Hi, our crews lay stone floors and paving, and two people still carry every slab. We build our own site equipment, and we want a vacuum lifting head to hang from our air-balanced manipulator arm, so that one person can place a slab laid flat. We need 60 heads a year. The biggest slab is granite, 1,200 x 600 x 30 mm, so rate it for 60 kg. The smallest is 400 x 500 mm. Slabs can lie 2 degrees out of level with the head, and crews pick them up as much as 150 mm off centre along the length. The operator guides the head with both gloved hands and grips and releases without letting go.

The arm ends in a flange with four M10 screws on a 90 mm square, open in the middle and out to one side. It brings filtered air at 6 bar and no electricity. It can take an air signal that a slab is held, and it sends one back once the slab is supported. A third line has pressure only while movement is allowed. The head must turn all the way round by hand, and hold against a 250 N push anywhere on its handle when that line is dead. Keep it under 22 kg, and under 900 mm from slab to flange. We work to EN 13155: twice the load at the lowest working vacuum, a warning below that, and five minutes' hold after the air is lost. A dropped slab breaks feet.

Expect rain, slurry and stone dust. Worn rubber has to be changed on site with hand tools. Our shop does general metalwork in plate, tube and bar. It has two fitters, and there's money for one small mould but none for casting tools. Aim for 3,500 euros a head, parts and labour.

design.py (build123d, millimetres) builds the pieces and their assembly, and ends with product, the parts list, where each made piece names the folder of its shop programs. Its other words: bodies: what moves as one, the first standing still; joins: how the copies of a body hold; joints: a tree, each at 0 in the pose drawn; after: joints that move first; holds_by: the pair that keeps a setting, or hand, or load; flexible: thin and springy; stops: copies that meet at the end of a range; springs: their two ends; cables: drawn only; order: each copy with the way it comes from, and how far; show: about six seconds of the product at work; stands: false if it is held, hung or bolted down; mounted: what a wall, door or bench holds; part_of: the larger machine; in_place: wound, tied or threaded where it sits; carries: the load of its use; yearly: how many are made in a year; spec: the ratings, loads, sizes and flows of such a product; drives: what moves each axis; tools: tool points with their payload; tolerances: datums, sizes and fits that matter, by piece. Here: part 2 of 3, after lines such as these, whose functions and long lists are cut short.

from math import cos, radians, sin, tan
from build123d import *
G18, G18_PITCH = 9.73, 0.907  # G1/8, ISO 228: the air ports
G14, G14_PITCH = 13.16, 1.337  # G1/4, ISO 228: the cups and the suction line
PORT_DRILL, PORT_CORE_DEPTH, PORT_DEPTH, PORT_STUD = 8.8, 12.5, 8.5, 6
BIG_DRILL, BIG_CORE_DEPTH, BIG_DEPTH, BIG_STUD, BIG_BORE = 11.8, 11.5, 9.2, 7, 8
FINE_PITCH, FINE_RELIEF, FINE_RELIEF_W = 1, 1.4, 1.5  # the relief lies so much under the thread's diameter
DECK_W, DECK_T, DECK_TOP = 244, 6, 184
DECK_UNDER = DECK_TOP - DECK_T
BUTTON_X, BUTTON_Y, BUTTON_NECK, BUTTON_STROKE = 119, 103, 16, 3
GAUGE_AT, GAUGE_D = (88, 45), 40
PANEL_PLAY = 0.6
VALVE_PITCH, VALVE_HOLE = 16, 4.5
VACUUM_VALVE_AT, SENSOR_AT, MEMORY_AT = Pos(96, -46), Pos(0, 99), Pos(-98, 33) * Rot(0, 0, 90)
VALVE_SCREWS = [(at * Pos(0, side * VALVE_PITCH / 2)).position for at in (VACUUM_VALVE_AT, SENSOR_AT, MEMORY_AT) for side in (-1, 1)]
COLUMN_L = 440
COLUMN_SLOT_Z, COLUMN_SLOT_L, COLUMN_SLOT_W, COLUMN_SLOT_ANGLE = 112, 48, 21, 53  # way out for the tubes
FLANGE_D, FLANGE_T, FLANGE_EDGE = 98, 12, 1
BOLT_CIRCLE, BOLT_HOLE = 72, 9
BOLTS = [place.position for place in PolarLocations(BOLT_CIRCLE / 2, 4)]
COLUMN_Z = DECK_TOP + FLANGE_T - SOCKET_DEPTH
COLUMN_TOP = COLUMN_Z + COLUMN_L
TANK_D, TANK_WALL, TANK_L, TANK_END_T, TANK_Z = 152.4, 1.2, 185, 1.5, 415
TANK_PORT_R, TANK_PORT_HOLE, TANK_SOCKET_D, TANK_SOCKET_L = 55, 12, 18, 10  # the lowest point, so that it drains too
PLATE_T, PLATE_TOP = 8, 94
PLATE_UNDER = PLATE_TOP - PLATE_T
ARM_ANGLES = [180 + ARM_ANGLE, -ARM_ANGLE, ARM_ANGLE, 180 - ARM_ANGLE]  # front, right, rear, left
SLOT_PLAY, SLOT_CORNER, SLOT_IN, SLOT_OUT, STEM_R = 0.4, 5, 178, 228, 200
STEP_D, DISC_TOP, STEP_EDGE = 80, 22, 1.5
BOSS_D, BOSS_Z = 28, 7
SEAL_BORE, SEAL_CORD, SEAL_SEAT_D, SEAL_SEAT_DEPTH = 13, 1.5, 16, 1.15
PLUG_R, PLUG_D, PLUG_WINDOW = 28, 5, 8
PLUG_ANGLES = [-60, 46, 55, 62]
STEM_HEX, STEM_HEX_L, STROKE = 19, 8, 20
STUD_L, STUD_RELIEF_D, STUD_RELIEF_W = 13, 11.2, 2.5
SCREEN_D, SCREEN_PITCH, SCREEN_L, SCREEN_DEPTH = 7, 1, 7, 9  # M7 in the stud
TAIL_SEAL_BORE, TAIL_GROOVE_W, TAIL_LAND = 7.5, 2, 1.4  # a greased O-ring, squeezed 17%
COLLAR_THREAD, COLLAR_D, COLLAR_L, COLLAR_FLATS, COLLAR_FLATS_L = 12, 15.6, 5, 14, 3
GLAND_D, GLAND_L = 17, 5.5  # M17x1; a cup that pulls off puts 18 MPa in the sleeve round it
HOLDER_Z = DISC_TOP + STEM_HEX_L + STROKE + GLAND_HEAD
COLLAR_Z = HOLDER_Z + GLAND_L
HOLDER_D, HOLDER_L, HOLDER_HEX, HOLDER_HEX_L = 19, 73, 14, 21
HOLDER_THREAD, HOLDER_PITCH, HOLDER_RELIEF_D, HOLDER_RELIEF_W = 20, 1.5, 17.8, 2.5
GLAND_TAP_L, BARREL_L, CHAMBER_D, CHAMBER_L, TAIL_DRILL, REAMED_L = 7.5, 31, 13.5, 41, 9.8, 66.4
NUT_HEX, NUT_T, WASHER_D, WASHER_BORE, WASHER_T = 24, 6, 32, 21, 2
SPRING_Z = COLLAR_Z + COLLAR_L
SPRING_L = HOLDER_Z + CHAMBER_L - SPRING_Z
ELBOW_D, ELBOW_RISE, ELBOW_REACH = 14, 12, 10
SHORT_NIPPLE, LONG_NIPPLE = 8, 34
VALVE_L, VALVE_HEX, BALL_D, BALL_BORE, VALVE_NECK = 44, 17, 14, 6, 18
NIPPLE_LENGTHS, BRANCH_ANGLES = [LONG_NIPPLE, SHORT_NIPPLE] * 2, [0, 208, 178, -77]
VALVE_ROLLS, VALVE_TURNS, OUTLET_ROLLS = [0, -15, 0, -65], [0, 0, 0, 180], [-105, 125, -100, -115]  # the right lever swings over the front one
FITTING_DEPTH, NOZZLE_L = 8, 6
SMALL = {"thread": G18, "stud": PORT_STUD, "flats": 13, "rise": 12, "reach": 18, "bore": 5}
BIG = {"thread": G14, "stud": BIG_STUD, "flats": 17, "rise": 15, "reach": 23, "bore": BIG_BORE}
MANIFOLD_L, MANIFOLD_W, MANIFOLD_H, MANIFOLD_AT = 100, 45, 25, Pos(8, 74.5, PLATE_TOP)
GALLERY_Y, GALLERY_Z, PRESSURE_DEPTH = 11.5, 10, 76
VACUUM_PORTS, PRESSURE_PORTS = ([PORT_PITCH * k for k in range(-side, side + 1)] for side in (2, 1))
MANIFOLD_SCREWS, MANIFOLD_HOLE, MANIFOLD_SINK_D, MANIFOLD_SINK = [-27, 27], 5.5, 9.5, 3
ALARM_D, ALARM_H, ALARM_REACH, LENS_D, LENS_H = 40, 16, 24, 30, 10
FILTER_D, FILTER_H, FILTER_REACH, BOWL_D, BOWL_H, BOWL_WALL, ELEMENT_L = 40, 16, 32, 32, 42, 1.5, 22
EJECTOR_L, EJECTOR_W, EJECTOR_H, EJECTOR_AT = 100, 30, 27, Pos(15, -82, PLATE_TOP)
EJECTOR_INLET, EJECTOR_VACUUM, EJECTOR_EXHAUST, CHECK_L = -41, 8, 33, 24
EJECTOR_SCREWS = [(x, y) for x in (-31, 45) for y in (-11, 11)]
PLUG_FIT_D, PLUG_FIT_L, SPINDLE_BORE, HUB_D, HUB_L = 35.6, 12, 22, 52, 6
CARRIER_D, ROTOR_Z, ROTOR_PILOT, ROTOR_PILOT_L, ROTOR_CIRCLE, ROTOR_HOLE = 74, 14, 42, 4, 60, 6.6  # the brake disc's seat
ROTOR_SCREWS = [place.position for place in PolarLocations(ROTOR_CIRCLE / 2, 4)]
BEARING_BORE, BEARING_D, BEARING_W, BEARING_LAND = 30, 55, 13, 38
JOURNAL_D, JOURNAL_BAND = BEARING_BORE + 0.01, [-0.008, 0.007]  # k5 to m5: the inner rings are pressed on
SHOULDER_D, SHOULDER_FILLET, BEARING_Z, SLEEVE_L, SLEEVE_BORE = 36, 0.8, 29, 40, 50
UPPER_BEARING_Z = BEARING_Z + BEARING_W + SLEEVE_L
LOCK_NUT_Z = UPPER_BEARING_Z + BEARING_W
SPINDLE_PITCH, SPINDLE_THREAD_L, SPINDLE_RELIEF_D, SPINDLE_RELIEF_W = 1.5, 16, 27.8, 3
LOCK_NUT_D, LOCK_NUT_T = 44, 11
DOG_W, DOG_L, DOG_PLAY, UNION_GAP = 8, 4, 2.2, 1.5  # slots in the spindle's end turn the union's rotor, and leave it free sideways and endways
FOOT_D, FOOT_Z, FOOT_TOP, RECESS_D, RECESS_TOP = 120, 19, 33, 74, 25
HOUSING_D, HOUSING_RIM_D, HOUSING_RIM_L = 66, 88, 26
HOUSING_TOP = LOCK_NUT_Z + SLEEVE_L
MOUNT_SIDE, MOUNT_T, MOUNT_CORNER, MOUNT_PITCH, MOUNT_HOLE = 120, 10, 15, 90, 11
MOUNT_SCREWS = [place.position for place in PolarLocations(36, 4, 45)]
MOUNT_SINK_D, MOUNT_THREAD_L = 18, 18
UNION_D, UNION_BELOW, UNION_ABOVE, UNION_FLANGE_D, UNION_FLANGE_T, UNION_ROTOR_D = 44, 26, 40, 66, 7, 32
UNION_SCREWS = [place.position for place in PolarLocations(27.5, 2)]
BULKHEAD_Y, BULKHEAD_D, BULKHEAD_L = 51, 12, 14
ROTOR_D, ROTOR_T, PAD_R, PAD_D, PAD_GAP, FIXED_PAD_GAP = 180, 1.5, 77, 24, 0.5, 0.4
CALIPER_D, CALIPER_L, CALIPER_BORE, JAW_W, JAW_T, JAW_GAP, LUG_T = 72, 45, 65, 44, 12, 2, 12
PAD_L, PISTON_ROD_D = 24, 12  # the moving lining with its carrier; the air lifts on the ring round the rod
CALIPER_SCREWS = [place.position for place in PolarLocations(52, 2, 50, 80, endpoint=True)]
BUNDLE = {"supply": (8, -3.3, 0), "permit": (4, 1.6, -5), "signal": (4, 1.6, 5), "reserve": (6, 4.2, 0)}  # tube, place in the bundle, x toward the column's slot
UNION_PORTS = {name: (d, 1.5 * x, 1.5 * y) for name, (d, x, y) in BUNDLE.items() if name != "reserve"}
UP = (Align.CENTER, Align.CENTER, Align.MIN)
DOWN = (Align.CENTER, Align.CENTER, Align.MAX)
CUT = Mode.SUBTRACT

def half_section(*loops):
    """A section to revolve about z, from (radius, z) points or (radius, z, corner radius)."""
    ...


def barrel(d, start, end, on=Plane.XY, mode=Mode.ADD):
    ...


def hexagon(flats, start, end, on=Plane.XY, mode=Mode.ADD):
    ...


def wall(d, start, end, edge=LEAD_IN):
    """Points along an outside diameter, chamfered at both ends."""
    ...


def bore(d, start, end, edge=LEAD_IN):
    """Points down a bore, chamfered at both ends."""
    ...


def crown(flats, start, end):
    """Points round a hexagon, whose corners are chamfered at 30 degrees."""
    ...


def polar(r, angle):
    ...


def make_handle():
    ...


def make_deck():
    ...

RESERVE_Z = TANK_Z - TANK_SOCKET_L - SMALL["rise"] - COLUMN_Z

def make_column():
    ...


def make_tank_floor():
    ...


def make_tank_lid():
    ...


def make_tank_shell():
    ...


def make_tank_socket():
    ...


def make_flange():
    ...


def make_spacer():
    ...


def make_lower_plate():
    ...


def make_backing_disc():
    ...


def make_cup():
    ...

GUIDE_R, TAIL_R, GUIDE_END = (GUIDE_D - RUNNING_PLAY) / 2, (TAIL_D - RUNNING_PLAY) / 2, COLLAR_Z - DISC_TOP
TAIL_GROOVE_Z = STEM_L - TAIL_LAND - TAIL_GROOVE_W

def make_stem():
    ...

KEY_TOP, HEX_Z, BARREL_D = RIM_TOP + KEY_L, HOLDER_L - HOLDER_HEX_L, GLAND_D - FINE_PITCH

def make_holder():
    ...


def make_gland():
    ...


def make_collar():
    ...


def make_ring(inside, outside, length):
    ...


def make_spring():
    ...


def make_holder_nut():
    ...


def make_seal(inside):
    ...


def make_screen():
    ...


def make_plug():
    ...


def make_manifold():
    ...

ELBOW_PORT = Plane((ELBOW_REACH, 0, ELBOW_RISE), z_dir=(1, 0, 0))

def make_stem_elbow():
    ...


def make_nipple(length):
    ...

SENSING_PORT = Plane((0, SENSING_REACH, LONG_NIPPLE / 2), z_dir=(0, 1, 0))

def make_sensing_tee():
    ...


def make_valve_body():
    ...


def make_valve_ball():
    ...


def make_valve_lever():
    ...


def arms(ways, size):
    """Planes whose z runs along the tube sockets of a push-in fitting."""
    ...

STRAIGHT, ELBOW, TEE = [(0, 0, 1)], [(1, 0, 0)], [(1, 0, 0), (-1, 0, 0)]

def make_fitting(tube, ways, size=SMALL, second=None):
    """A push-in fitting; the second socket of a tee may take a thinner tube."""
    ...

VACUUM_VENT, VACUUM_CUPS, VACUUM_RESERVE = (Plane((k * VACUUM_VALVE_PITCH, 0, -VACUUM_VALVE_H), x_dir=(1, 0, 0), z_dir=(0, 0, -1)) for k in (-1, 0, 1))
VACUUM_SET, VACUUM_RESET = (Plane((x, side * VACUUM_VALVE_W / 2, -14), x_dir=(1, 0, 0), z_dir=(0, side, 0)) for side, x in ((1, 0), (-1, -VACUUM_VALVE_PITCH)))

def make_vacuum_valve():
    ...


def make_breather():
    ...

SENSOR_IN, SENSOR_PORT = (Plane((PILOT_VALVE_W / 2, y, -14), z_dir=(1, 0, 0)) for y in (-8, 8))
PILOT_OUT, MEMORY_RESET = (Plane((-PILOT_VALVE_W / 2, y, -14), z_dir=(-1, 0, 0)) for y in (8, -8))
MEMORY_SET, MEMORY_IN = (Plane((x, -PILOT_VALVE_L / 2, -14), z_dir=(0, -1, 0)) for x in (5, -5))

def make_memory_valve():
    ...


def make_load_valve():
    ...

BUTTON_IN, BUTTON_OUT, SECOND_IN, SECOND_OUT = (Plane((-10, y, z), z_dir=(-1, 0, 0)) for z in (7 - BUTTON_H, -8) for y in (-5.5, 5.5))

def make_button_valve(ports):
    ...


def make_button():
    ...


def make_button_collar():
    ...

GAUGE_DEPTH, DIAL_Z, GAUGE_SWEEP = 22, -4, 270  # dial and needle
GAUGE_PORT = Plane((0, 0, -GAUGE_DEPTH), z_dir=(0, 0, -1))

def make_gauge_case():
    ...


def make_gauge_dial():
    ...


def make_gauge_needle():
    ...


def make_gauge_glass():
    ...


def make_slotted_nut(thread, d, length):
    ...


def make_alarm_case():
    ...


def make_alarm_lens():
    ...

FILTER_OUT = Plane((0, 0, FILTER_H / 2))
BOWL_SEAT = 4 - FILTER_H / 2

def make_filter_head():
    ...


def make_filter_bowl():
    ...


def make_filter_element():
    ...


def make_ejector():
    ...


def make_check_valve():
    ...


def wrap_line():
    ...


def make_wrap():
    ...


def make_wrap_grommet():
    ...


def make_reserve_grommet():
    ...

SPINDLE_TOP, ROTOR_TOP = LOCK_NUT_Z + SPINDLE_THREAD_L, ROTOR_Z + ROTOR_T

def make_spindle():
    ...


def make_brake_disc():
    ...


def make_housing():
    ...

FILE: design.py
INNER_SLEEVE = (BEARING_BORE + 0.1, SHOULDER_D)
OUTER_SLEEVE = (SLEEVE_BORE, BEARING_D - 0.1)


def make_sleeve(inside, outside):
    with BuildPart() as sleeve:
        revolve(half_section(wall(outside, 0, SLEEVE_L, 0.3), bore(inside, 0, SLEEVE_L, 0.3)), Axis.Z)
    return sleeve.part


def make_inner_sleeve():
    return make_sleeve(*INNER_SLEEVE)


def make_outer_sleeve():
    return make_sleeve(*OUTER_SLEEVE)


def mount_blank():
    with BuildSketch() as blank:
        RectangleRounded(MOUNT_SIDE, MOUNT_SIDE, MOUNT_CORNER)
        Circle((UNION_D + PANEL_PLAY) / 2, mode=CUT)
        with GridLocations(MOUNT_PITCH, MOUNT_PITCH, 2, 2):  # four M10 to the manipulator's arm
            Circle(MOUNT_HOLE / 2, mode=CUT)
    return blank.sketch


def make_mounting_plate():
    with BuildPart() as plate:
        extrude(mount_blank(), amount=MOUNT_T)
        with Locations(*UNION_SCREWS):
            barrel(5, 0, MOUNT_T, mode=CUT)
        with Locations((0, BULKHEAD_Y)):
            barrel(BULKHEAD_D, 0, MOUNT_T, mode=CUT)
        with Locations(*[(at.X, at.Y, MOUNT_T) for at in MOUNT_SCREWS]):
            CounterSinkHole(BOLT_HOLE / 2, MOUNT_SINK_D / 2, counter_sink_angle=90)
    return plate.part


UNION_FACE = SPINDLE_TOP + UNION_GAP - HOUSING_TOP - MOUNT_T  # the rotor's lower face, counted from the mounting plate's top


def union_sockets(start, end):
    for d, x, y in UNION_PORTS.values():
        with Locations((x, y)):
            barrel(d, start, end, mode=CUT)


def make_union_stator():
    with BuildPart() as stator:
        revolve(half_section([(0, -UNION_BELOW)], wall(UNION_D, -UNION_BELOW, UNION_ABOVE, 1), [(0, UNION_ABOVE)]), Axis.Z)
        barrel(UNION_FLANGE_D, 0, UNION_FLANGE_T)
        barrel(UNION_ROTOR_D + 0.1, -UNION_BELOW, 20, mode=CUT)
        barrel(UNION_ROTOR_D + 4.1, 10, 20, mode=CUT)
        union_sockets(UNION_ABOVE - FITTING_DEPTH, UNION_ABOVE)
        with Locations(*UNION_SCREWS):
            barrel(5.5, 0, UNION_FLANGE_T, mode=CUT)
    return stator.part


def make_union_rotor():
    with BuildPart() as rotor:
        barrel(UNION_ROTOR_D, UNION_FACE, 19.95)
        barrel(UNION_ROTOR_D + 4, 10.05, 19.95)
        with Locations((0, 0, UNION_FACE)), PolarLocations((SPINDLE_BORE + BEARING_BORE) / 4, 2):
            Box((BEARING_BORE - SPINDLE_BORE) / 2, DOG_W - DOG_PLAY, DOG_L, align=DOWN)
        union_sockets(UNION_FACE, UNION_FACE + FITTING_DEPTH)
    return rotor.part


def make_bulkhead():
    with BuildPart() as union:
        barrel(BULKHEAD_D, -BULKHEAD_L, 0)
        hexagon(14, 0, 5)
        barrel(9, 5, 12)
        barrel(4, -BULKHEAD_L, 12, mode=CUT)
    return union.part


def make_bearing_outer():
    with BuildPart() as ring:
        seal, land = BEARING_LAND / 2 + 0.1, SLEEVE_BORE / 2 - 0.5
        revolve(half_section([(seal, 0.3), (land, 0.3), (land, 0)], wall(BEARING_D, 0, BEARING_W, 1), [(land, BEARING_W), (land, BEARING_W - 0.3), (seal, BEARING_W - 0.3)]), Axis.Z)
    return ring.part


def make_bearing_inner():
    with BuildPart() as ring:
        revolve(half_section([(BEARING_LAND / 2, 0), (BEARING_LAND / 2, BEARING_W)], bore(BEARING_BORE, 0, BEARING_W, 1)), Axis.Z)
    return ring.part


CALIPER_TOP = FOOT_TOP + CALIPER_L
BRAKE_PORT = Plane((0, PAD_R + 20, CALIPER_TOP), x_dir=(0, -1, 0), z_dir=(0, 0, 1))


def make_brake_caliper():
    jaw, low = PAD_R - PAD_D / 2 - 4, ROTOR_Z - JAW_GAP - JAW_T
    with BuildPart() as caliper:
        with Locations((0, jaw, low)):
            Box(JAW_W, ROTOR_D / 2 + 18 - jaw, FOOT_TOP - low, align=(Align.CENTER, Align.MIN, Align.MIN))
        fillet(caliper.edges().filter_by(Axis.Z), 6)
        barrel(ROTOR_D + 2 * JAW_GAP, ROTOR_Z - JAW_GAP, ROTOR_TOP + JAW_GAP, mode=CUT)
        with BuildSketch(Plane.XY.offset(FOOT_TOP)):
            with Locations((0, CALIPER_SCREWS[0].Y + 10)):
                RectangleRounded(2 * CALIPER_SCREWS[0].X + 20, 40, 10)
            Circle(HOUSING_D / 2 + 1, mode=CUT)
            with Locations(*CALIPER_SCREWS):
                Circle(BOLT_HOLE / 2, mode=CUT)
        extrude(amount=LUG_T)
        with Locations((0, PAD_R)):
            barrel(CALIPER_D, FOOT_TOP, CALIPER_TOP)
            barrel(PAD_D, low, ROTOR_Z - FIXED_PAD_GAP)  # the fixed lining
            barrel(PAD_D + 0.1, ROTOR_TOP, ROTOR_TOP + PAD_L + 2 * PAD_GAP, mode=CUT)
            barrel(PISTON_ROD_D + 0.1, ROTOR_TOP, FOOT_TOP + 16, mode=CUT)
            barrel(CALIPER_BORE, FOOT_TOP + 14, FOOT_TOP + 26, mode=CUT)
        barrel(G18, -PORT_STUD - 1.5, 0, BRAKE_PORT, CUT)
    return caliper.part


def make_brake_piston():
    with BuildPart() as piston:  # with its lining
        with Locations((0, PAD_R)):
            barrel(PAD_D, ROTOR_TOP + PAD_GAP, ROTOR_TOP + PAD_GAP + PAD_L)
            barrel(PISTON_ROD_D, ROTOR_TOP + PAD_GAP, FOOT_TOP + 26)
            barrel(CALIPER_BORE - 0.1, FOOT_TOP + 18, FOOT_TOP + 26)
    return piston.part


# ---------------------------------------------------------------- screws


def shank(d, length):
    return [(0, -length), (0.42 * d, -length), (d / 2, 0.08 * d - length)]


def make_cap_screw(d, length, head, key):
    with BuildPart() as screw:
        revolve(half_section(shank(d, length), [(d / 2, 0), (head / 2, 0), (head / 2, 0.9 * d), (head / 2 - 0.1 * d, d), (0, d)]), Axis.Z)
        hexagon(key, 0.45 * d, d, mode=CUT)
    return screw.part


def make_hex_bolt():
    with BuildPart() as bolt:
        revolve(half_section(shank(8, 35), [(4, 0)], crown(13, 0, 5.3), [(0, 5.3)]), Axis.Z)
        hexagon(13, -35, 5.3, mode=Mode.INTERSECT)
    return bolt.part


def make_pan_screw():
    with BuildPart() as screw:
        revolve(half_section(shank(4, 12), [(2, 0), (4, 0), (4, 3.1, 1.7), (0, 3.1)]), Axis.Z)
        with Locations((0, 0, 1.3)), PolarLocations(0, 2, 0, 180):
            Box(4, 0.9, 2, align=UP, mode=CUT)
    return screw.part


def make_sunk_screw():
    with BuildPart() as screw:
        revolve(half_section(shank(8, 25), [(4, -4.96), (8.96, 0), (0, 0)]), Axis.Z)
        hexagon(5, -3.5, 0, mode=CUT)
    return screw.part


# ---------------------------------------------------------------- places

FOUR = range(1, 5)
STEMS = [Pos(polar(STEM_R, angle)) for angle in ARM_ANGLES]
CUPS = [stem * Rot(0, 0, angle) for stem, angle in zip(STEMS, PLUG_ANGLES)]
HOLDERS = [stem * Pos(0, 0, HOLDER_Z) * Rot(0, 0, angle) for stem, angle in zip(STEMS, ARM_ANGLES)]
ELBOWS = [stem * Pos(0, 0, HOLDER_Z + HOLDER_L) * Rot(0, 0, angle) for stem, angle in zip(STEMS, BRANCH_ANGLES)]
NIPPLES = [elbow * Pos(ELBOW_REACH, 0, ELBOW_RISE) for elbow in ELBOWS]
BALLS = [nipple * Pos(length + VALVE_L / 2, 0) for nipple, length in zip(NIPPLES, NIPPLE_LENGTHS)]
VALVES = [ball * Rot(roll, 0, 0) * Rot(0, 0, turn) for ball, roll, turn in zip(BALLS, VALVE_ROLLS, VALVE_TURNS)]
OUTLETS = [ball * Pos(VALVE_L / 2, 0) * Rot(roll, 0, 0) * Rot(0, 90, 180) for ball, roll in zip(BALLS, OUTLET_ROLLS)]

SENSING_TEE = NIPPLES[2] * Rot(0, 90, 0)

UNDER_DECK = Pos(0, 0, DECK_UNDER)
VACUUM_VALVE, SENSOR, MEMORY = UNDER_DECK * VACUUM_VALVE_AT, UNDER_DECK * SENSOR_AT, UNDER_DECK * MEMORY_AT
RELEASE, GRIP = (UNDER_DECK * Pos(BUTTON_X, y) for y in (-BUTTON_Y, BUTTON_Y))
GAUGE = Pos(*GAUGE_AT, DECK_TOP)
ALARM = MANIFOLD_AT * Pos(-MANIFOLD_L / 2 - ALARM_REACH, -GALLERY_Y, GALLERY_Z)
FILTER = MANIFOLD_AT * Pos(MANIFOLD_L / 2 + FILTER_REACH, -GALLERY_Y, GALLERY_Z) * Rot(0, 0, 180)
BOWL = FILTER * Pos(0, 0, BOWL_SEAT) * Rot(180, 0, 0)
CHECK = EJECTOR_AT * Pos(EJECTOR_VACUUM, 0, EJECTOR_H)
COLUMN = Pos(0, 0, COLUMN_Z) * Rot(0, 0, COLUMN_SLOT_ANGLE)
TANK = COLUMN * Pos(0, 0, TANK_Z - COLUMN_Z)
TANK_SOCKET = TANK * Pos(TANK_PORT_R, 0) * Rot(0, 180, 0)
SWIVEL = Pos(0, 0, COLUMN_TOP)
SPINDLE = COLUMN * Pos(0, 0, COLUMN_L)
MOUNT = SWIVEL * Pos(0, 0, HOUSING_TOP)
UNION, UNION_ROTOR = (at * Pos(0, 0, HOUSING_TOP + MOUNT_T) for at in (SWIVEL, SPINDLE))
BULKHEAD = UNION * Pos(0, BULKHEAD_Y)

HEADINGS = {  # of the swivel elbows and tees, about their studs
    "cup 1": 247, "cup 2": 290, "cup 3": 49, "cup 4": 184, "gauge": 295, "memory feed": 205, "release feed": 291, "grip feed": 11,
    "gallery": 203, "ejector": 19, "check": 79, "filter": 86, "cups": 258, "reserve": 265, "set": 9,
}


def headed(place, name):
    return place * Rot(0, 0, HEADINGS[name])


VACUUM_TAPS = {name: headed(MANIFOLD_AT * Pos(x, -GALLERY_Y, MANIFOLD_H), name) for x, name in zip(VACUUM_PORTS, ("cup 4", "cup 1", "gauge", "cup 2", "cup 3"))}
PRESSURE_TAPS = {name: headed(MANIFOLD_AT * Pos(x, GALLERY_Y, MANIFOLD_H), name) for x, name in zip(PRESSURE_PORTS, ("memory feed", "release feed", "grip feed"))}
PRESSURE_END = headed(MANIFOLD_AT * Pos(MANIFOLD_L / 2, GALLERY_Y, GALLERY_Z) * Rot(0, 90, 0), "gallery")
CUP_TAPS = [VACUUM_TAPS[f"cup {k}"] for k in FOUR]
EJECTOR_FEED = headed(EJECTOR_AT * Pos(EJECTOR_INLET, 0, EJECTOR_H), "ejector")
EJECTOR_DRAW = headed(CHECK * Pos(0, 0, CHECK_L), "check")
FILTER_DRAW = headed(FILTER * FILTER_OUT.location, "filter")
VALVE_CUPS, VALVE_RESERVE, VALVE_SET = (headed(VACUUM_VALVE * port.location, name) for port, name in ((VACUUM_CUPS, "cups"), (VACUUM_RESERVE, "reserve"), (VACUUM_SET, "set")))
SENSING_TAP = SENSING_TEE * SENSING_PORT.location
TANK_DRAW = TANK_SOCKET * Pos(0, 0, TANK_SOCKET_L)
BRAKE_FEED = SWIVEL * BRAKE_PORT.location
SMALL_ELBOWS = [BRAKE_FEED, VACUUM_TAPS["gauge"], *PRESSURE_TAPS.values()]
MEDIUM_ELBOWS = [*OUTLETS, *CUP_TAPS, TANK_DRAW]

# ---------------------------------------------------------------- tubes


def mouth(place, way=ELBOW[0], size=SMALL):
    """The socket of a push-in fitting; z points out of it."""
    return place * arms([way], size)[0].offset(size["reach"]).location


def axis_of(place, local=(0, 0, 1)):
    return (place * Pos(local)).position - place.position


def nozzle(place, plane):
    return place * plane.offset(NOZZLE_L).location


def in_bundle(x, y, steps=28):
    """Places of one tube along the spiral wrap; z points along it."""
    way, across, places = wrap_line(), polar(1, COLUMN_SLOT_ANGLE), []
    for step in range(steps + 1):
        heading = way % (step / steps)
        across = (across - heading * across.dot(heading)).normalized()
        places.append(Plane(way @ (step / steps), across, heading).location * Pos(x, -y))
    return places


IN_BUNDLE = {name: in_bundle(x, y) for name, (d, x, y) in BUNDLE.items()}
UPRIGHT = STRAIGHT[0]
BLUE, WHITE, RED, BLACK = "#3d9be0 plastic", "white plastic", "#5a2a26 plastic", "black plastic"
TUBES = {  # polyurethane: diameter, colour, from, to
    "supply": (8, BLUE, IN_BUNDLE["supply"][-1], mouth(EJECTOR_FEED, TEE[1])),
    "permit": (4, RED, IN_BUNDLE["permit"][-1], nozzle(RELEASE, SECOND_IN)),
    "signal": (4, BLACK, IN_BUNDLE["signal"][-1], nozzle(MEMORY, PILOT_OUT)),
    "reserve": (6, BLUE, IN_BUNDLE["reserve"][-1], mouth(EJECTOR_DRAW, TEE[1], BIG)),
    "pressure gallery": (8, WHITE, mouth(EJECTOR_FEED), mouth(PRESSURE_END)),
    "suction": (10, BLACK, mouth(EJECTOR_DRAW, size=BIG), mouth(VALVE_RESERVE, size=BIG)),
    "vacuum gallery": (10, BLACK, mouth(VALVE_CUPS, size=BIG), mouth(FILTER_DRAW, size=BIG)),
    **{f"cup {k}": (6, BLUE, mouth(tap), mouth(outlet)) for k, tap, outlet in zip(FOUR, CUP_TAPS, OUTLETS)},
    "gauge": (4, BLACK, mouth(VACUUM_TAPS["gauge"]), nozzle(GAUGE, GAUGE_PORT)),
    "grip feed": (4, BLACK, mouth(PRESSURE_TAPS["grip feed"]), nozzle(GRIP, BUTTON_IN)),
    "grip": (4, BLACK, nozzle(GRIP, BUTTON_OUT), mouth(VALVE_SET)),
    "load valve feed": (4, BLACK, mouth(VALVE_SET, TEE[1]), nozzle(SENSOR, SENSOR_IN)),
    "load valve pilot": (4, BLACK, nozzle(SENSOR, SENSOR_PORT), mouth(SENSING_TAP, UPRIGHT)),
    "load": (4, BLACK, nozzle(SENSOR, PILOT_OUT), nozzle(MEMORY, MEMORY_SET)),
    "memory feed": (4, BLACK, mouth(PRESSURE_TAPS["memory feed"]), nozzle(MEMORY, MEMORY_IN)),
    "release feed": (4, BLACK, mouth(PRESSURE_TAPS["release feed"]), nozzle(RELEASE, BUTTON_IN)),
    "unload": (4, RED, nozzle(RELEASE, BUTTON_OUT), nozzle(MEMORY, MEMORY_RESET)),
    "release": (4, RED, nozzle(RELEASE, SECOND_OUT), nozzle(VACUUM_VALVE, VACUUM_RESET)),
    "brake": (4, BLUE, BULKHEAD * Pos(0, 0, -BULKHEAD_L) * Rot(180, 0, 0), mouth(BRAKE_FEED)),
}
RUNS = {  # straight length out of each socket, then the corners between them
    "supply": [11, 19, (-118, -38, 169)],
    "permit": [33, 3, (-18, -94, 173)],
    "signal": [9, 9],
    "reserve": [35, 45, (81, -60, 103), (86, -111, 151)],
    "pressure gallery": [4, 19, (133, -40, 111), (103, 36, 147)],
    "suction": [11, 81],
    "vacuum gallery": [7, 9],
    "cup 1": [29, 21, (-77, -105, 122), (-25, -109, 138)],
    "cup 2": [25, 16, (110, -92, 97)],
    "cup 3": [60, 19],
    "cup 4": [19, 37, (-107, 101, 133), (-77, 150, 102)],
    "gauge": [7, 12, (31, 32, 123)],
    "grip feed": [5, 5],
    "grip": [21, 21],
    "load valve feed": [11, 11],
    "load valve pilot": [7, 70],
    "load": [9, 9],
    "memory feed": [7, 9],
    "release feed": [80, 17],
    "unload": [6, 10, (17, -44, 151)],
    "release": [8, 7],
    "brake": [20, 14],
}
SLIDING = {**{f"cup {k}": f"holder {k}" for k in FOUR}, "load valve pilot": "holder 3"}
FREE_SPAN = 5  # steps of a tube that swing with its holder


def laid(d, body, *corners):
    """Points along straight runs, and bends of three diameters or more."""
    with BuildLine() as line:
        FilletPolyline(*corners, radius=3 * d + 1)
    way = line.wire()
    steps = round(way.length / (2 * d + 4))
    return [[body, way @ (step / steps), way % (step / steps)] for step in range(steps + 1)]


def down_the_column(name):
    """A tube of the bundle, from the rotary union or the tank to the lower end of the wrap."""
    wrapped = [["head", place.position, axis_of(place)] for place in IN_BUNDLE[name][:-1]]
    d, x, y = BUNDLE[name]
    if name == "reserve":
        return laid(d, "head", mouth(TANK_DRAW).position, (COLUMN * Pos(x, y, RESERVE_Z)).position, wrapped[0][1]) + wrapped[1:]
    return [["head", (UNION_ROTOR * Pos(*UNION_PORTS[name][1:], UNION_FACE)).position, BELOW], ["head", (SPINDLE * Pos(x, y)).position, BELOW], *wrapped]


def tube(name):
    (d, colour, start, end), (out, back, *corners) = TUBES[name], RUNS[name]
    through = laid(d, "swivel" if name == "brake" else "head", start.position, (start * Pos(0, 0, out)).position, *corners, (end * Pos(0, 0, back)).position, end.position)
    if name in BUNDLE:
        through = down_the_column(name) + through
    if name in SLIDING:
        through[-FREE_SPAN:] = [[SLIDING[name], *through[-1][1:]]]
    return {"d": d, "finish": colour, "through": through}


if __name__ == "__main__":
    disc, cup, stem, holder, gland, collar, spring = make_backing_disc(), make_cup(), make_stem(), make_holder(), make_gland(), make_collar(), make_spring()
    nut, washer, screen, plug = make_holder_nut(), make_ring(WASHER_BORE, WASHER_D, WASHER_T), make_screen(), make_plug()
    seal, tail_seal, short_nipple = make_seal(SEAL_BORE), make_seal(TAIL_SEAL_BORE), make_nipple(SHORT_NIPPLE)
    stem_elbow, valve_body, ball, lever = make_stem_elbow(), make_valve_body(), make_valve_ball(), make_valve_lever()
    elbow_4, elbow_6, elbow_10 = make_fitting(4, ELBOW), make_fitting(6, ELBOW), make_fitting(10, ELBOW, BIG)
    bolt, bolt_washer, pan_screw, sunk_screw = make_hex_bolt(), make_ring(8.4, 16, 1.6), make_pan_screw(), make_sunk_screw()
    foot_screw, manifold_screw, ejector_screw = make_cap_screw(8, 20, 13, 6), make_cap_screw(5, 30, 8.5, 4), make_cap_screw(4, 35, 7, 3)
    brake_screw, disc_screw, union_screw = make_cap_screw(8, 25, 13, 6), make_cap_screw(6, 10, 10, 5), make_cap_screw(5, 16, 8.5, 4)
    button, button_collar = make_button(), make_button_collar()
    outer_ring, inner_ring, outer_sleeve = make_bearing_outer(), make_bearing_inner(), make_outer_sleeve()
    assembly = Compound(children=[
        MOUNT * make_mounting_plate(),  # Mounting plate-1
        SWIVEL * make_housing(),  # Swivel housing-1
        *[MOUNT * Pos(at.X, at.Y, MOUNT_T) * sunk_screw for at in MOUNT_SCREWS],  # Mount screw
        UNION * make_union_stator(),  # Union stator-1
        UNION_ROTOR * make_union_rotor(),  # Union rotor-1
        *[UNION * Pos(at.X, at.Y, UNION_FLANGE_T) * union_screw for at in UNION_SCREWS],  # Union screw
        BULKHEAD * make_bulkhead(),  # Bulkhead union-1
        *[SWIVEL * Pos(0, 0, z) * outer_ring for z in (BEARING_Z, UPPER_BEARING_Z)],  # Bearing outer ring
        *[SWIVEL * Pos(0, 0, z) * inner_ring for z in (BEARING_Z, UPPER_BEARING_Z)],  # Bearing inner ring
        *[SWIVEL * Pos(0, 0, z + BEARING_W) * outer_sleeve for z in (BEARING_Z, UPPER_BEARING_Z)],  # Outer sleeve
        SWIVEL * Pos(0, 0, BEARING_Z + BEARING_W) * make_inner_sleeve(),  # Inner sleeve-1
        SWIVEL * Pos(0, 0, LOCK_NUT_Z) * make_slotted_nut(BEARING_BORE, LOCK_NUT_D, LOCK_NUT_T),  # Lock nut-1
        SPINDLE * Pos(0, 0, ROTOR_Z) * make_brake_disc(),  # Brake disc-1
        *[SPINDLE * Pos(at.X, at.Y, ROTOR_TOP) * disc_screw for at in ROTOR_SCREWS],  # Disc screw
        SWIVEL * make_brake_caliper(),  # Brake caliper-1
        SWIVEL * make_brake_piston(),  # Brake piston-1
        *[SWIVEL * Pos(at.X, at.Y, FOOT_TOP + LUG_T) * brake_screw for at in CALIPER_SCREWS],  # Brake screw
        SPINDLE * make_spindle(),  # Spindle-1
        COLUMN * make_column(),  # Column-1
        TANK * make_tank_floor(),  # Tank floor-1
        TANK * Pos(0, 0, TANK_END_T) * make_tank_shell(),  # Tank shell-1
        TANK * Pos(0, 0, TANK_END_T + TANK_L) * make_tank_lid(),  # Tank lid-1
        TANK_SOCKET * make_tank_socket(),  # Tank socket-1
        COLUMN * make_wrap_grommet(),  # Grommet-1
        COLUMN * make_reserve_grommet(),  # Small grommet-1
        Pos(0, 0, DECK_TOP) * make_flange(),  # Column flange-1
        *[Pos(at.X, at.Y, DECK_TOP + FLANGE_T) * bolt_washer for at in BOLTS],  # Flange washer
        *[Pos(at.X, at.Y, DECK_TOP + FLANGE_T + 1.6) * bolt for at in BOLTS],  # Flange bolt
        UNDER_DECK * make_deck(),  # Deck-1
        Pos(0, 0, DECK_TOP - DECK_T / 2) * make_handle(),  # Loop handle-1
        Pos(0, 0, PLATE_TOP) * make_spacer(),  # Spacer-1
        Pos(0, 0, PLATE_UNDER) * make_lower_plate(),  # Lower plate-1
        *[Pos(at.X, at.Y, PLATE_UNDER) * Rot(180, 0, 0) * foot_screw for at in BOLTS],  # Spacer screw
        *[at * holder for at in HOLDERS],  # Stem holder
        *[at * gland for at in HOLDERS],  # Stem gland
        *[at * Pos(0, 0, PLATE_TOP) * washer for at in STEMS],  # Holder washer
        *[at * Pos(0, 0, PLATE_TOP + WASHER_T) * nut for at in STEMS],  # Holder nut
        *[at * Pos(0, 0, DISC_TOP) * stem for at in STEMS],  # Stem
        *[at * Pos(0, 0, DISC_TOP + TAIL_GROOVE_Z + TAIL_GROOVE_W / 2) * tail_seal for at in STEMS],  # Stem seal
        *[at * Pos(0, 0, SPRING_Z) * spring for at in STEMS],  # Spring
        *[at * Pos(0, 0, COLLAR_Z) * collar for at in STEMS],  # Stop collar
        *[at * disc for at in CUPS],  # Backing disc
        *[at * cup for at in CUPS],  # Cup
        *[at * Pos(0, 0, DISC_TOP - SEAL_SEAT_DEPTH / 2) * seal for at in CUPS],  # Cup seal
        *[at * Pos(0, 0, DISC_TOP - STUD_L) * screen for at in CUPS],  # Inlet screen
        *[at * Pos(PLUG_R, 0, DISC_TOP) * plug for at in CUPS],  # Port plug
        *[at * stem_elbow for at in ELBOWS],  # Stem elbow
        NIPPLES[0] * Rot(0, 90, 0) * make_nipple(LONG_NIPPLE),  # Long nipple-1
        *[at * Rot(0, 90, 0) * short_nipple for at in NIPPLES[1::2]],  # Short nipple
        SENSING_TEE * make_sensing_tee(),  # Sensing tee-1
        *[at * valve_body for at in VALVES],  # Shut-off body
        *[at * ball for at in VALVES],  # Shut-off ball
        *[at * lever for at in VALVES],  # Shut-off lever
        MANIFOLD_AT * make_manifold(),  # Manifold-1
        *[MANIFOLD_AT * Pos(x, 0, MANIFOLD_H - MANIFOLD_SINK) * manifold_screw for x in MANIFOLD_SCREWS],  # Manifold screw
        ALARM * make_alarm_case(),  # Alarm case-1
        ALARM * make_alarm_lens(),  # Alarm lens-1
        FILTER * make_filter_head(),  # Filter head-1
        BOWL * make_filter_bowl(),  # Filter bowl-1
        BOWL * make_filter_element(),  # Filter element-1
        EJECTOR_AT * make_ejector(),  # Ejector-1
        *[EJECTOR_AT * Pos(x, y, EJECTOR_H) * ejector_screw for x, y in EJECTOR_SCREWS],  # Ejector screw
        CHECK * make_check_valve(),  # Check valve-1
        VACUUM_VALVE * make_vacuum_valve(),  # Vacuum valve-1
        VACUUM_VALVE * VACUUM_VENT.location * make_breather(),  # Breather-1
        MEMORY * make_memory_valve(),  # Memory valve-1
        SENSOR * make_load_valve(),  # Load signal valve-1
        *[Pos(at.X, at.Y, DECK_TOP) * pan_screw for at in VALVE_SCREWS],  # Valve screw
        RELEASE * make_button_valve([BUTTON_IN, BUTTON_OUT, SECOND_IN, SECOND_OUT]),  # Release valve-1
        RELEASE * button,  # Release button-1
        GRIP * make_button_valve([BUTTON_IN, BUTTON_OUT]),  # Grip valve-1
        GRIP * button,  # Grip button-1
        *[at * Pos(0, 0, DECK_T) * button_collar for at in (RELEASE, GRIP)],  # Button collar
        GAUGE * make_gauge_case(),  # Gauge case-1
        GAUGE * make_gauge_dial(),  # Gauge dial-1
        GAUGE * make_gauge_needle(),  # Gauge needle-1
        GAUGE * make_gauge_glass(),  # Gauge glass-1
        GAUGE * Pos(0, 0, -DECK_T - 5) * make_slotted_nut(GAUGE_D, 48, 5),  # Gauge nut-1
        SENSING_TAP * make_fitting(4, STRAIGHT),  # Fitting 4 mm-1
        *[at * elbow_4 for at in SMALL_ELBOWS],  # Elbow 4 mm
        *[at * elbow_6 for at in MEDIUM_ELBOWS],  # Elbow 6 mm
        PRESSURE_END * make_fitting(8, ELBOW),  # Elbow 8 mm-1
        *[at * elbow_10 for at in (FILTER_DRAW, VALVE_CUPS, VALVE_RESERVE)],  # Elbow 10 mm
        VALVE_SET * make_fitting(4, TEE),  # Tee 4 mm-1
        EJECTOR_FEED * make_fitting(8, TEE),  # Tee 8 mm-1
        EJECTOR_DRAW * make_fitting(10, TEE, BIG, BUNDLE["reserve"][0]),  # Tee 10 mm-1
        make_wrap(),  # Spiral wrap-1
    ])


def copies(name, count, first=1):
    return [f"{name}-{k}" for k in range(first, first + count)]


def thread(male, d, pitch, start, end, on=Plane.XY):
    return {"male": male, "d": d, "pitch": pitch, "from": on.offset(start).origin, "to": on.offset(end).origin}


def stud(start=0, end=-PORT_STUD, on=Plane.XY):
    return thread(True, G18, G18_PITCH, start, end, on)


def port(on, depth=PORT_DEPTH):
    return thread(False, G18, G18_PITCH, 0, -depth, on)


def big_stud(start=0, end=-BIG_STUD, on=Plane.XY):
    return thread(True, G14, G14_PITCH, start, end, on)


def big_port(on):
    return thread(False, G14, G14_PITCH, 0, -BIG_DEPTH, on)


def made(folder, material, finish, *threads):
    return {"folder": folder, "material": material, "finish": finish, **({"threads": list(threads)} if threads else {})}


def bought(name, material, finish, grams, *threads):
    return {"bought": name, "material": material, "finish": finish, "grams": grams, **({"threads": list(threads)} if threads else {})}


def fitting(name, grams, finish=BLACK):
    return bought(f"push-in {name} tube, G1/8 with sealing ring", "brass", finish, grams, stud())


def put(names, way, travel):
    return {"put": [names] if isinstance(names, str) else names, "from": Vector(way), "travel": travel}


def fit(name, place, travel=12):
    return put(name, axis_of(place), travel)


YELLOW, STEEL, ALUMINIUM, BRASS = "#f5a312 paint", "mild steel S235", "aluminium 6061-T6", "brass C360"
ABOVE, BELOW = (0, 0, 1), (0, 0, -1)
SHUT_OFF = "ball valve G1/8 with lever, PTFE seats, vacuum to 16 bar"
VACUUM_GAUGE = "panel vacuum gauge 40 mm, 0 to -100 kPa"
VACUUM_FILTER = "vacuum filter and water trap G1/4, 40 micron, clear bowl with drain cock"

VACUUM_ALARM = "self-powered low-vacuum alarm G1/4: 95 dB sounder and flashing lamp from -10 to -60 kPa"
BRAKE_CALIPER = "disc brake caliper with linings and air cylinder: spring-applied 1500 N, released from 5 bar"
ROTARY_UNION = "rotary air union, three passages, push-in 8 + 4 + 4 mm, 10 bar"
BEARING = "deep-groove ball bearing 6006-2RS, 30 x 55 x 13"
GRIP_VALVE = "3/2 push-button air valve, 16 mm panel hole, spring return, black"
RELEASE_VALVE = "twin 3/2 push-button air valve, 16 mm panel hole, spring return, red"
VALVE_THREADS = [thread(False, 4, 0.7, 0, -8, Plane((0, side * VALVE_PITCH / 2, 0))) for side in (-1, 1)]
STEM_PIECES = ["Stem", "Stop collar", "Stem seal", "Backing disc", "Cup", "Cup seal", "Inlet screen", "Port plug"]
HOLDER_PIECES = ["Stem holder", "Stem gland", "Holder washer", "Spring", "Stem elbow", "Shut-off body", "Elbow 6 mm"]
ON_JOURNAL = [JOURNAL_D / 2, 0, BEARING_Z + BEARING_W / 2]
NIPPLE_COPIES = ["Long nipple-1", "Short nipple-1", "Sensing tee-1", "Short nipple-2"]

product = {
    "name": "Four-cup vacuum lifter for stone slabs",
    "yearly": 60,
    "part_of": "air-balanced manipulator arm",
    "stands": False,
    "mounted": ["Mounting plate-1"],
    "pieces": {
        "Loop handle": made("loop_handle", STEEL, YELLOW),
        "Deck": made("deck", STEEL, YELLOW),
        "Column": made("column", STEEL, YELLOW),
        "Column flange": made("column_flange", STEEL, YELLOW),
        "Spindle": made("spindle", "structural steel S355", YELLOW),
        "Tank shell": made("tank_shell", STEEL, YELLOW),
        "Tank floor": made("tank_floor", STEEL, YELLOW),
        "Tank lid": made("tank_lid", STEEL, YELLOW),
        "Swivel housing": made("swivel_housing", ALUMINIUM, YELLOW),
        "Mounting plate": made("mounting_plate", ALUMINIUM, YELLOW),
        "Inner sleeve": made("inner_sleeve", STEEL, "blackened steel"),
        "Outer sleeve": made("outer_sleeve", ALUMINIUM, "aluminium"),
        "Brake disc": made("brake_disc", "stainless spring steel 301", "stainless steel"),
        "Spacer": made("spacer", ALUMINIUM, "aluminium"),
        "Lower plate": made("lower_plate", STEEL, "zinc steel"),
        "Manifold": made("manifold", ALUMINIUM, "aluminium"),
        "Stem holder": made("stem_holder", BRASS, "nickel", thread(True, HOLDER_THREAD, HOLDER_PITCH, KEY_TOP + HOLDER_RELIEF_W, HEX_Z), thread(False, GLAND_D, FINE_PITCH, 0, GLAND_TAP_L),
                            port(Plane.XY.offset(HOLDER_L), PORT_STUD)),
        "Stem gland": made("stem_gland", BRASS, "nickel", thread(True, GLAND_D, FINE_PITCH, FINE_RELIEF_W, GLAND_L)),
        "Stem": made("stem", "stainless steel 303", "stainless steel", thread(True, G14, G14_PITCH, -STUD_RELIEF_W, -STUD_L),
                     thread(True, COLLAR_THREAD, FINE_PITCH, GUIDE_END + FINE_RELIEF_W, GUIDE_END + COLLAR_L), thread(False, SCREEN_D, SCREEN_PITCH, -STUD_L, SCREEN_DEPTH - STUD_L)),
        "Stop collar": made("stop_collar", "stainless steel 303", "stainless steel", thread(False, COLLAR_THREAD, FINE_PITCH, 0, COLLAR_L)),
        "Spring": made("spring", "spring steel", "spring steel"),
        "Backing disc": made("backing_disc", ALUMINIUM, "black paint", thread(False, G14, G14_PITCH, BOSS_Z, DISC_TOP - SEAL_SEAT_DEPTH)),
        "Cup": made("cup", "rubber NBR", "#3c3d3b rubber"),
        "Bearing outer ring": bought(BEARING, "bearing steel 100Cr6", "steel", 78),
        "Bearing inner ring": bought(BEARING, "bearing steel 100Cr6", "steel", 38),
        "Mount screw": {"bought": "ISO10642 M8x25", "finish": "zinc steel"},
        "Flange bolt": {"bought": "ISO4017 M8x35", "finish": "zinc steel"},
        "Flange washer": {"bought": "ISO7089 M8", "finish": "zinc steel"},
        "Spacer screw": {"bought": "ISO4762 M8x20", "finish": "zinc steel"},
        "Manifold screw": {"bought": "ISO4762 M5x30", "finish": "zinc steel"},
        "Brake screw": {"bought": "ISO4762 M8x25", "finish": "zinc steel"},
        "Disc screw": {"bought": "ISO4762 M6x10", "finish": "zinc steel"},
        "Union screw": {"bought": "ISO4762 M5x16", "finish": "zinc steel"},
        "Ejector screw": {"bought": "ISO4762 M4x35", "finish": "zinc steel"},
        "Valve screw": {"bought": "ISO7045 M4x12", "finish": "zinc steel"},
        "Cup seal": {"bought": "ORING 13x1.5", "material": "rubber NBR"},
        "Stem seal": {"bought": "ORING 7.5x1.5", "material": "rubber NBR"},
        "Lock nut": bought("self-locking shaft nut GUK M30x1.5", "steel", "zinc steel", 55, thread(False, BEARING_BORE, SPINDLE_PITCH, 0, LOCK_NUT_T)),
        "Holder nut": bought("thin lock nut M20x1.5, 24 across flats", "steel", "zinc steel", 10, thread(False, HOLDER_THREAD, HOLDER_PITCH, 0, NUT_T)),
        "Holder washer": bought("washer 21 x 32 x 2", "steel", "zinc steel", 7),
        "Tank socket": bought("weld socket G1/8", STEEL, YELLOW, 15, port(Plane.XY.offset(TANK_SOCKET_L))),
        "Inlet screen": bought("screw-in inlet screen M7", "stainless steel", "stainless steel", 2, thread(True, SCREEN_D, SCREEN_PITCH, 0, SCREEN_L)),
        "Port plug": bought("blanking plug M5 with sealing ring", "brass", "nickel", 2, thread(True, PLUG_D, 0.8, 0, -5)),
        "Stem elbow": bought("street elbow G1/8", "brass", "brass", 18, stud(), port(ELBOW_PORT)),
        "Long nipple": bought("long hexagon nipple G1/8", "brass", "brass", 30, stud(), stud(LONG_NIPPLE, LONG_NIPPLE + PORT_STUD)),
        "Sensing tee": bought("tee G1/8, male run, female branch", "brass", "brass", 38, stud(), stud(LONG_NIPPLE, LONG_NIPPLE + PORT_STUD), port(SENSING_PORT)),
        "Short nipple": bought("hexagon nipple G1/8", "brass", "brass", 13, stud(), stud(SHORT_NIPPLE, SHORT_NIPPLE + PORT_STUD)),
        "Shut-off body": bought(SHUT_OFF, "brass", "nickel", 70, *[port(side.offset(VALVE_L / 2)) for side in (Plane.YZ, Plane.ZY)]),
        "Shut-off ball": bought(SHUT_OFF, "brass", "brass", 14),
        "Shut-off lever": bought(SHUT_OFF, "steel", "#e0492f plastic", 10),
        "Alarm case": bought(VACUUM_ALARM, "aluminium", "#55534e paint", 75, big_stud(ALARM_REACH, ALARM_REACH + BIG_STUD, Plane.YZ)),
        "Alarm lens": bought(VACUUM_ALARM, "PC", "clear", 3),
        "Filter head": bought(VACUUM_FILTER, "aluminium", "#23242b paint", 50, big_stud(FILTER_REACH, FILTER_REACH + BIG_STUD, Plane.YZ), big_port(FILTER_OUT)),
        "Filter bowl": bought(VACUUM_FILTER, "PC", "clear", 9),
        "Filter element": bought(VACUUM_FILTER, "sintered bronze", "brass", 8),
        "Ejector": bought("multi-stage vacuum ejector with silencer, 6 bar, -85 kPa, 150 l/min", "aluminium", "#23242b paint", 180, port(Plane((EJECTOR_INLET, 0, EJECTOR_H))), big_port(Plane((EJECTOR_VACUUM, 0, EJECTOR_H)))),
        "Check valve": bought("vacuum check valve G1/4", "aluminium", "#23242b paint", 14, big_stud(), big_port(Plane.XY.offset(CHECK_L))),
        "Vacuum valve": bought("3/2 double-pilot vacuum valve G1/4 with detent", "aluminium", "#23242b paint", 150, *VALVE_THREADS, port(VACUUM_SET, PORT_STUD + 1),
                               *[big_port(at) for at in (VACUUM_VENT, VACUUM_CUPS, VACUUM_RESERVE)]),
        "Breather": bought("breather plug G1/4 with mesh", "brass", "brass", 12, big_stud()),
        "Memory valve": bought("3/2 double-pilot memory air valve with detent, 4 mm push-in", "aluminium", "dark grey paint", 45, *VALVE_THREADS),
        "Load signal valve": bought("3/2 vacuum-piloted air valve, switches at -60 kPa, 4 mm push-in", "aluminium", "dark grey paint", 45, *VALVE_THREADS),
        "Release valve": bought(RELEASE_VALVE, "zinc", "grey paint", 55, thread(True, BUTTON_NECK, 1, 2, DECK_T + 8)),
        "Release button": bought(RELEASE_VALVE, "acetal", "#a01c1c plastic", 2),
        "Grip valve": bought(GRIP_VALVE, "zinc", "grey paint", 45, thread(True, BUTTON_NECK, 1, 2, DECK_T + 8)),
        "Grip button": bought(GRIP_VALVE, "acetal", "black plastic", 2),
        "Button collar": bought("panel ring nut M16x1", "aluminium", "#e8e6e4 paint", 5, thread(False, BUTTON_NECK, 1, 0, 11.5)),
        "Gauge case": bought(VACUUM_GAUGE, "steel", "black paint", 55, thread(True, GAUGE_D, 1.5, -2, -16)),
        "Gauge dial": bought(VACUUM_GAUGE, "aluminium", "#b8b8b0 paint", 2),
        "Gauge needle": bought(VACUUM_GAUGE, "aluminium", "black paint", 0.3),
        "Gauge glass": bought(VACUUM_GAUGE, "PC", "clear", 2),
        "Gauge nut": bought("panel ring nut M40x1.5", "PA6", "black plastic", 3, thread(False, GAUGE_D, 1.5, 0, 5)),
        "Brake caliper": bought(BRAKE_CALIPER, "aluminium", "dark grey paint", 690, port(BRAKE_PORT, PORT_STUD + 1.5)),
        "Brake piston": bought(BRAKE_CALIPER, "aluminium", "aluminium", 110),
        "Union stator": bought(ROTARY_UNION, "aluminium", "aluminium", 190),
        "Union rotor": bought(ROTARY_UNION, "aluminium", "aluminium", 110),
        "Bulkhead union": bought("push-in bulkhead union M12x1 for 4 mm tube", "brass", "nickel", 14, thread(True, BULKHEAD_D, FINE_PITCH, 0, -BULKHEAD_L)),
        "Fitting 4 mm": fitting("fitting with hexagon socket for 4 mm", 8, "nickel"),
        "Elbow 4 mm": fitting("swivel elbow for 4 mm", 11),
        "Elbow 6 mm": fitting("swivel elbow for 6 mm", 13, "nickel"),
        "Elbow 8 mm": fitting("swivel elbow for 8 mm", 16),
        "Elbow 10 mm": bought("push-in swivel elbow for 10 mm tube, G1/4 with sealing ring", "brass", BLACK, 30, big_stud()),
        "Tee 4 mm": fitting("swivel branch tee for 4 mm", 14),
        "Tee 8 mm": fitting("swivel branch tee for 8 mm", 22),
        "Tee 10 mm": bought("push-in swivel branch tee for 10 and 6 mm tube, G1/4 with sealing ring", "brass", BLACK, 38, big_stud()),
        "Small grommet": bought("grommet for a 12 mm hole, 8 mm bore", "rubber EPDM", "black rubber", 1),
        "Grommet": bought("oval grommet 48 x 21, 16 mm bore", "rubber EPDM", "black rubber", 4),
        "Spiral wrap": {**bought("spiral tube wrap, 15 mm bore", "HDPE", "#a9c8ea plastic", 14), "flexible": True},
    },
    "tolerances": {
        "Spindle": {"datums": [[HUB_D / 2, 0, ROTOR_Z], ON_JOURNAL], "features": [{"at": ON_JOURNAL, "size": JOURNAL_BAND}]},
        "Swivel housing": {"features": [{"at": [BEARING_D / 2, 0, BEARING_Z + BEARING_W / 2], "size": "H7"}]},
    },
    "bodies": {
        "swivel": ["Mounting plate-1", "Swivel housing-1"],
        "head": [
            "Spindle-1", "Union rotor-1", "Lock nut-1", "Inner sleeve-1", *copies("Bearing inner ring", 2), "Brake disc-1", *copies("Disc screw", 4),
            "Column-1", "Tank floor-1", "Tank shell-1", "Tank lid-1", "Tank socket-1", "Column flange-1", *copies("Flange washer", 4), *copies("Flange bolt", 4),
            "Deck-1", "Loop handle-1", "Spacer-1", "Lower plate-1", *copies("Spacer screw", 4), "Manifold-1", *copies("Manifold screw", 2), "Alarm case-1", "Alarm lens-1",
            "Filter head-1", "Filter bowl-1", "Filter element-1", "Ejector-1", *copies("Ejector screw", 4), "Check valve-1",
            "Vacuum valve-1", "Breather-1", "Memory valve-1", "Load signal valve-1", *copies("Valve screw", 6), "Release valve-1", "Grip valve-1", *copies("Button collar", 2),
            "Gauge case-1", "Gauge dial-1", "Gauge glass-1", "Gauge nut-1", *copies("Elbow 4 mm", 4, 2), *copies("Elbow 6 mm", 5, 5), "Elbow 8 mm-1", *copies("Elbow 10 mm", 3),
            "Tee 4 mm-1", "Tee 8 mm-1", "Tee 10 mm-1", "Grommet-1", "Small grommet-1", "Spiral wrap-1",
        ],
        "brake": ["Brake piston-1"],
        "grip button": ["Grip button-1"],
        "release button": ["Release button-1"],
        "needle": ["Gauge needle-1"],
        **{f"holder {k}": [*(f"{name}-{k}" for name in HOLDER_PIECES), NIPPLE_COPIES[k - 1], *["Fitting 4 mm-1"] * (k == 3)] for k in FOUR},
        **{f"nut {k}": [f"Holder nut-{k}"] for k in FOUR},
        **{f"stem {k}": [f"{name}-{k}" for name in STEM_PIECES] for k in FOUR},
        **{f"lever {k}": [f"Shut-off ball-{k}", f"Shut-off lever-{k}"] for k in FOUR},
    },
    "joins": [
        ["Loop handle-1", "Deck-1", "weld"],  # MAG, along both ends of the deck; the loop's own butt seam with it
        ["Column-1", "Column flange-1", "weld"],  # MAG fillet all round
        ["Column-1", "Spindle-1", "weld"],  # MAG fillet all round
        *[[f"Tank {end}-1", other, "weld"] for end in ("floor", "lid") for other in ("Tank shell-1", "Column-1")],  # TIG all round, tested for leaks
        ["Tank socket-1", "Tank floor-1", "weld"],  # TIG all round
        ["Spiral wrap-1", "Grommet-1", "press"],
        *[[f"Bearing inner ring-{k}", "Spindle-1", "press"] for k in (1, 2)],
        *[[f"Cup-{k}", f"Backing disc-{k}", "overmould"] for k in FOUR],  # vulcanised to the bare, primed face
    ],
    "joints": [
        {"name": "yaw", "type": "hinge", "on": "swivel", "moves": "head", "at": [0, 0, COLUMN_TOP + UPPER_BEARING_Z], "axis": ABOVE, "holds_by": "hand"},
        {"name": "brake", "type": "slide", "on": "swivel", "moves": "brake", "at": [0, PAD_R, COLUMN_TOP + FOOT_TOP], "axis": BELOW, "range": [0, PAD_GAP]},  # 0: lifted by air; the rest of the stroke is for wear
        {"name": "grip", "type": "slide", "on": "head", "moves": "grip button", "at": GRIP.position, "axis": BELOW, "range": [0, BUTTON_STROKE], "holds_by": ["Grip button-1", "Grip valve-1"]},
        {"name": "release", "type": "slide", "on": "head", "moves": "release button", "at": RELEASE.position, "axis": BELOW, "range": [0, BUTTON_STROKE], "holds_by": ["Release button-1", "Release valve-1"]},
        {"name": "gauge", "type": "hinge", "on": "head", "moves": "needle", "at": GAUGE.position, "axis": ABOVE, "range": [0, GAUGE_SWEEP], "holds_by": "load"},
        *[{"name": f"setting {k}", "type": "slide", "on": "head", "moves": f"holder {k}", "at": (at * Pos(0, 0, PLATE_TOP)).position, "axis": polar(1, angle),
           "range": [SLOT_IN - STEM_R, SLOT_OUT - STEM_R], "after": {f"nut {k}": 180}, "holds_by": [f"Holder nut-{k}", f"Holder washer-{k}"]} for k, at, angle in zip(FOUR, STEMS, ARM_ANGLES)],
        # Half a turn frees a holder. The nut would run on, off its thread
        *[{"name": f"nut {k}", "type": "screw", "on": f"holder {k}", "moves": f"nut {k}", "at": (at * Pos(0, 0, PLATE_TOP)).position, "axis": ABOVE, "pitch": HOLDER_PITCH, "range": [0, 360]} for k, at in zip(FOUR, STEMS)],
        *[{"name": f"stem {k}", "type": "slide", "on": f"holder {k}", "moves": f"stem {k}", "at": (at * Pos(0, 0, PLATE_TOP)).position, "axis": ABOVE, "range": [0, STROKE]} for k, at in zip(FOUR, STEMS)],
        *[{"name": f"shut-off {k}", "type": "hinge", "on": f"holder {k}", "moves": f"lever {k}", "at": at.position, "axis": -axis_of(at), "range": [0, 90],
           "holds_by": [f"Shut-off ball-{k}", f"Shut-off body-{k}"]} for k, at in zip(FOUR, VALVES)],
    ],
    "stops": [
        {"joint": "brake", "at": PAD_GAP, "between": ["Brake piston-1", "Brake disc-1"]},
        *[{"joint": f"stem {k}", "at": 0, "between": [f"Stop collar-{k}", f"Stem gland-{k}"]} for k in FOUR],
        *[{"joint": f"stem {k}", "at": STROKE, "between": [f"Stem-{k}", f"Stem gland-{k}"]} for k in FOUR],
    ],
    "springs": [{"copy": f"Spring-{k}", "from": [f"stem {k}", (at * Pos(0, 0, SPRING_Z)).position], "to": [f"holder {k}", (at * Pos(0, 0, SPRING_Z + SPRING_L)).position]} for k, at in zip(FOUR, STEMS)],
    "drives": [{"joint": "brake", "by": ["Brake caliper-1", "Brake piston-1"], "rated": 1500, "peak": 1500, "speed": 10}],  # its springs; 6 bar under the piston lift them with 1920 N
    "tools": [{"on": "Lower plate-1", "at": [0, 0, 0], "payload_kg": 60}],  # midway between the cups, which hold 2900 N at -60 kPa
    "carries": [{"on": copies("Backing disc", 4), "newtons": 600}],
    # Air only, but for the battery sealed in the alarm. The arm gives filtered air at 6 bar, 75 l/min, through the rotary union.
    # Its flange is open over that and the bulkhead union.
    # supply 8 mm -> tee on the ejector, which runs while the air is on -> pressure gallery -> both buttons and the memory valve
    # ejector, 150 l/min to -85 kPa -> check valve -> tee -> reserve 6 mm -> tank; and -> suction 10 mm -> vacuum valve
    # vacuum valve -> filter -> vacuum gallery -> four shut-offs -> holders -> stems -> cups; the gallery also -> gauge and alarm
    # Grip: the button sets the vacuum valve and feeds the load signal valve, whose pilot senses the rear cup behind its shut-off.
    #   Past -60 kPa there, that air sets the memory valve -> signal 4 mm -> the arm weighs what hangs on it, and balances it.
    #   Shut cups give no signal, and a sagging vacuum does not take it back. A narrow slab is taken with the front and the rear cup.
    # Set down: the release button's first valve resets the memory valve, and the arm bleeds slowly to its empty balance.
    # Release: once a support bears the slab, the arm gives permit 4 mm -> the button's second valve -> resets the vacuum valve,
    #   which shuts off the tank and opens the cups to the breather.
    # brake 4 mm, from the arm's lock and stop valve -> bulkhead union -> caliper; a lock, a stop or a loss of air vents it, and the springs apply
    # On a loss of air the arm traps its cylinder, both detents hold, and 3.2 litres stay behind the check valve. A grip at -60 kPa
    #   still has -40 kPa after five minutes at a leak of 0.13 l/min: the gauge may fall 4 kPa a minute in the daily test.
    "cables": [tube(name) for name in TUBES],
    "order": [
        put("Lower plate-1", ABOVE, 10),
        put("Spacer-1", ABOVE, 10),
        put(copies("Spacer screw", 4), BELOW, 25),
        {"group": "manifold", "steps": [
            put("Manifold-1", ABOVE, 10),
            put("Elbow 8 mm-1", (1, 0, 0), 8),
            put(["Alarm case-1", "Alarm lens-1"], (-1, 0, 0), 12),
            put(["Filter head-1", "Filter bowl-1", "Filter element-1"], (1, 0, 0), 12),
        ]},
        put("@manifold", ABOVE, 60),
        put(copies("Manifold screw", 2), ABOVE, 35),
        *[put(name, ABOVE, 25) for name in (*copies("Elbow 6 mm", 4, 5), *copies("Elbow 4 mm", 4, 2), "Elbow 10 mm-1")],
        put("Ejector-1", ABOVE, 10),
        put(copies("Ejector screw", 4), ABOVE, 40),
        put(["Check valve-1", "Tee 8 mm-1"], ABOVE, 12),
        put("Tee 10 mm-1", ABOVE, 12),
        *[step for k, nipple_at in zip(FOUR, NIPPLES) for along in [axis_of(nipple_at, (1, 0, 0))] for step in (
            {"group": f"stem {k}", "steps": [
                put(f"Stem-{k}", ABOVE, 10),
                put(f"Inlet screen-{k}", BELOW, 15),
                put(f"Stem gland-{k}", ABOVE, 55),
                put(f"Stop collar-{k}", ABOVE, 45),
                put(f"Spring-{k}", ABOVE, 40),
                put(f"Stem seal-{k}", ABOVE, 8),
                put(f"Stem holder-{k}", ABOVE, 55),
            ]},
            put(f"@stem {k}", BELOW, 45),
            put(f"Holder washer-{k}", ABOVE, 35),
            put(f"Holder nut-{k}", ABOVE, 35),
            {"group": f"cup {k}", "steps": [put(f"Backing disc-{k}", ABOVE, 10), put(f"Cup-{k}", BELOW, 10), put([f"Cup seal-{k}", f"Port plug-{k}"], ABOVE, 10)]},
            put(f"@cup {k}", BELOW, 20),
            put(f"Stem elbow-{k}", ABOVE, 12),
            {"group": f"shut-off {k}", "steps": [
                put([f"Shut-off body-{k}", f"Shut-off ball-{k}", f"Shut-off lever-{k}"], ABOVE, 10),
                put(NIPPLE_COPIES[k - 1], -along, 10),
                put(f"Elbow 6 mm-{k}", along, 10),
            ]},
            put(f"@shut-off {k}", along, 8),
        )],
        fit("Fitting 4 mm-1", SENSING_TAP),
        {"group": "deck", "steps": [
            put("Deck-1", ABOVE, 10),
            put("Loop handle-1", ABOVE, 20),  # welded and coated before the rest goes on
            put(["Release valve-1", "Release button-1"], BELOW, 25),
            put(["Grip valve-1", "Grip button-1"], BELOW, 25),
            put(copies("Button collar", 2), ABOVE, 20),
            put(["Gauge case-1", "Gauge dial-1", "Gauge needle-1", "Gauge glass-1"], ABOVE, 35),
            put("Gauge nut-1", BELOW, 25),
            {"group": "vacuum valve", "steps": [
                put("Vacuum valve-1", ABOVE, 10),
                put(["Breather-1", "Elbow 10 mm-2"], BELOW, 12),
                put("Elbow 10 mm-3", BELOW, 12),
                fit("Tee 4 mm-1", VALVE_SET),
            ]},
            put("@vacuum valve", BELOW, 10),
            put(["Memory valve-1", "Load signal valve-1"], BELOW, 10),
            put(copies("Valve screw", 6), ABOVE, 15),
        ]},
        put("@deck", ABOVE, 60),
        {"group": "column", "steps": [
            put("Column-1", ABOVE, 10),
            put("Spindle-1", ABOVE, 20),
            {"group": "tank", "steps": [put("Tank floor-1", ABOVE, 10), put("Tank socket-1", BELOW, 10), put("Tank shell-1", ABOVE, 10), put("Tank lid-1", ABOVE, 10)]},
            put("@tank", BELOW, COLUMN_L),
            put("Column flange-1", BELOW, 10),  # welded and coated before the rest goes on
            put("Brake disc-1", ABOVE, 110),
            put(copies("Disc screw", 4), ABOVE, 15),
            put("Elbow 6 mm-9", BELOW, 12),
        ]},
        put("@column", ABOVE, 15),
        *[put(f"{name}-{k}", ABOVE, 40) for k in FOUR for name in ("Flange washer", "Flange bolt")],
        put("Swivel housing-1", ABOVE, 110),
        put(["Bearing outer ring-1", "Bearing inner ring-1"], ABOVE, 115),
        put(["Inner sleeve-1", "Outer sleeve-1"], ABOVE, 100),
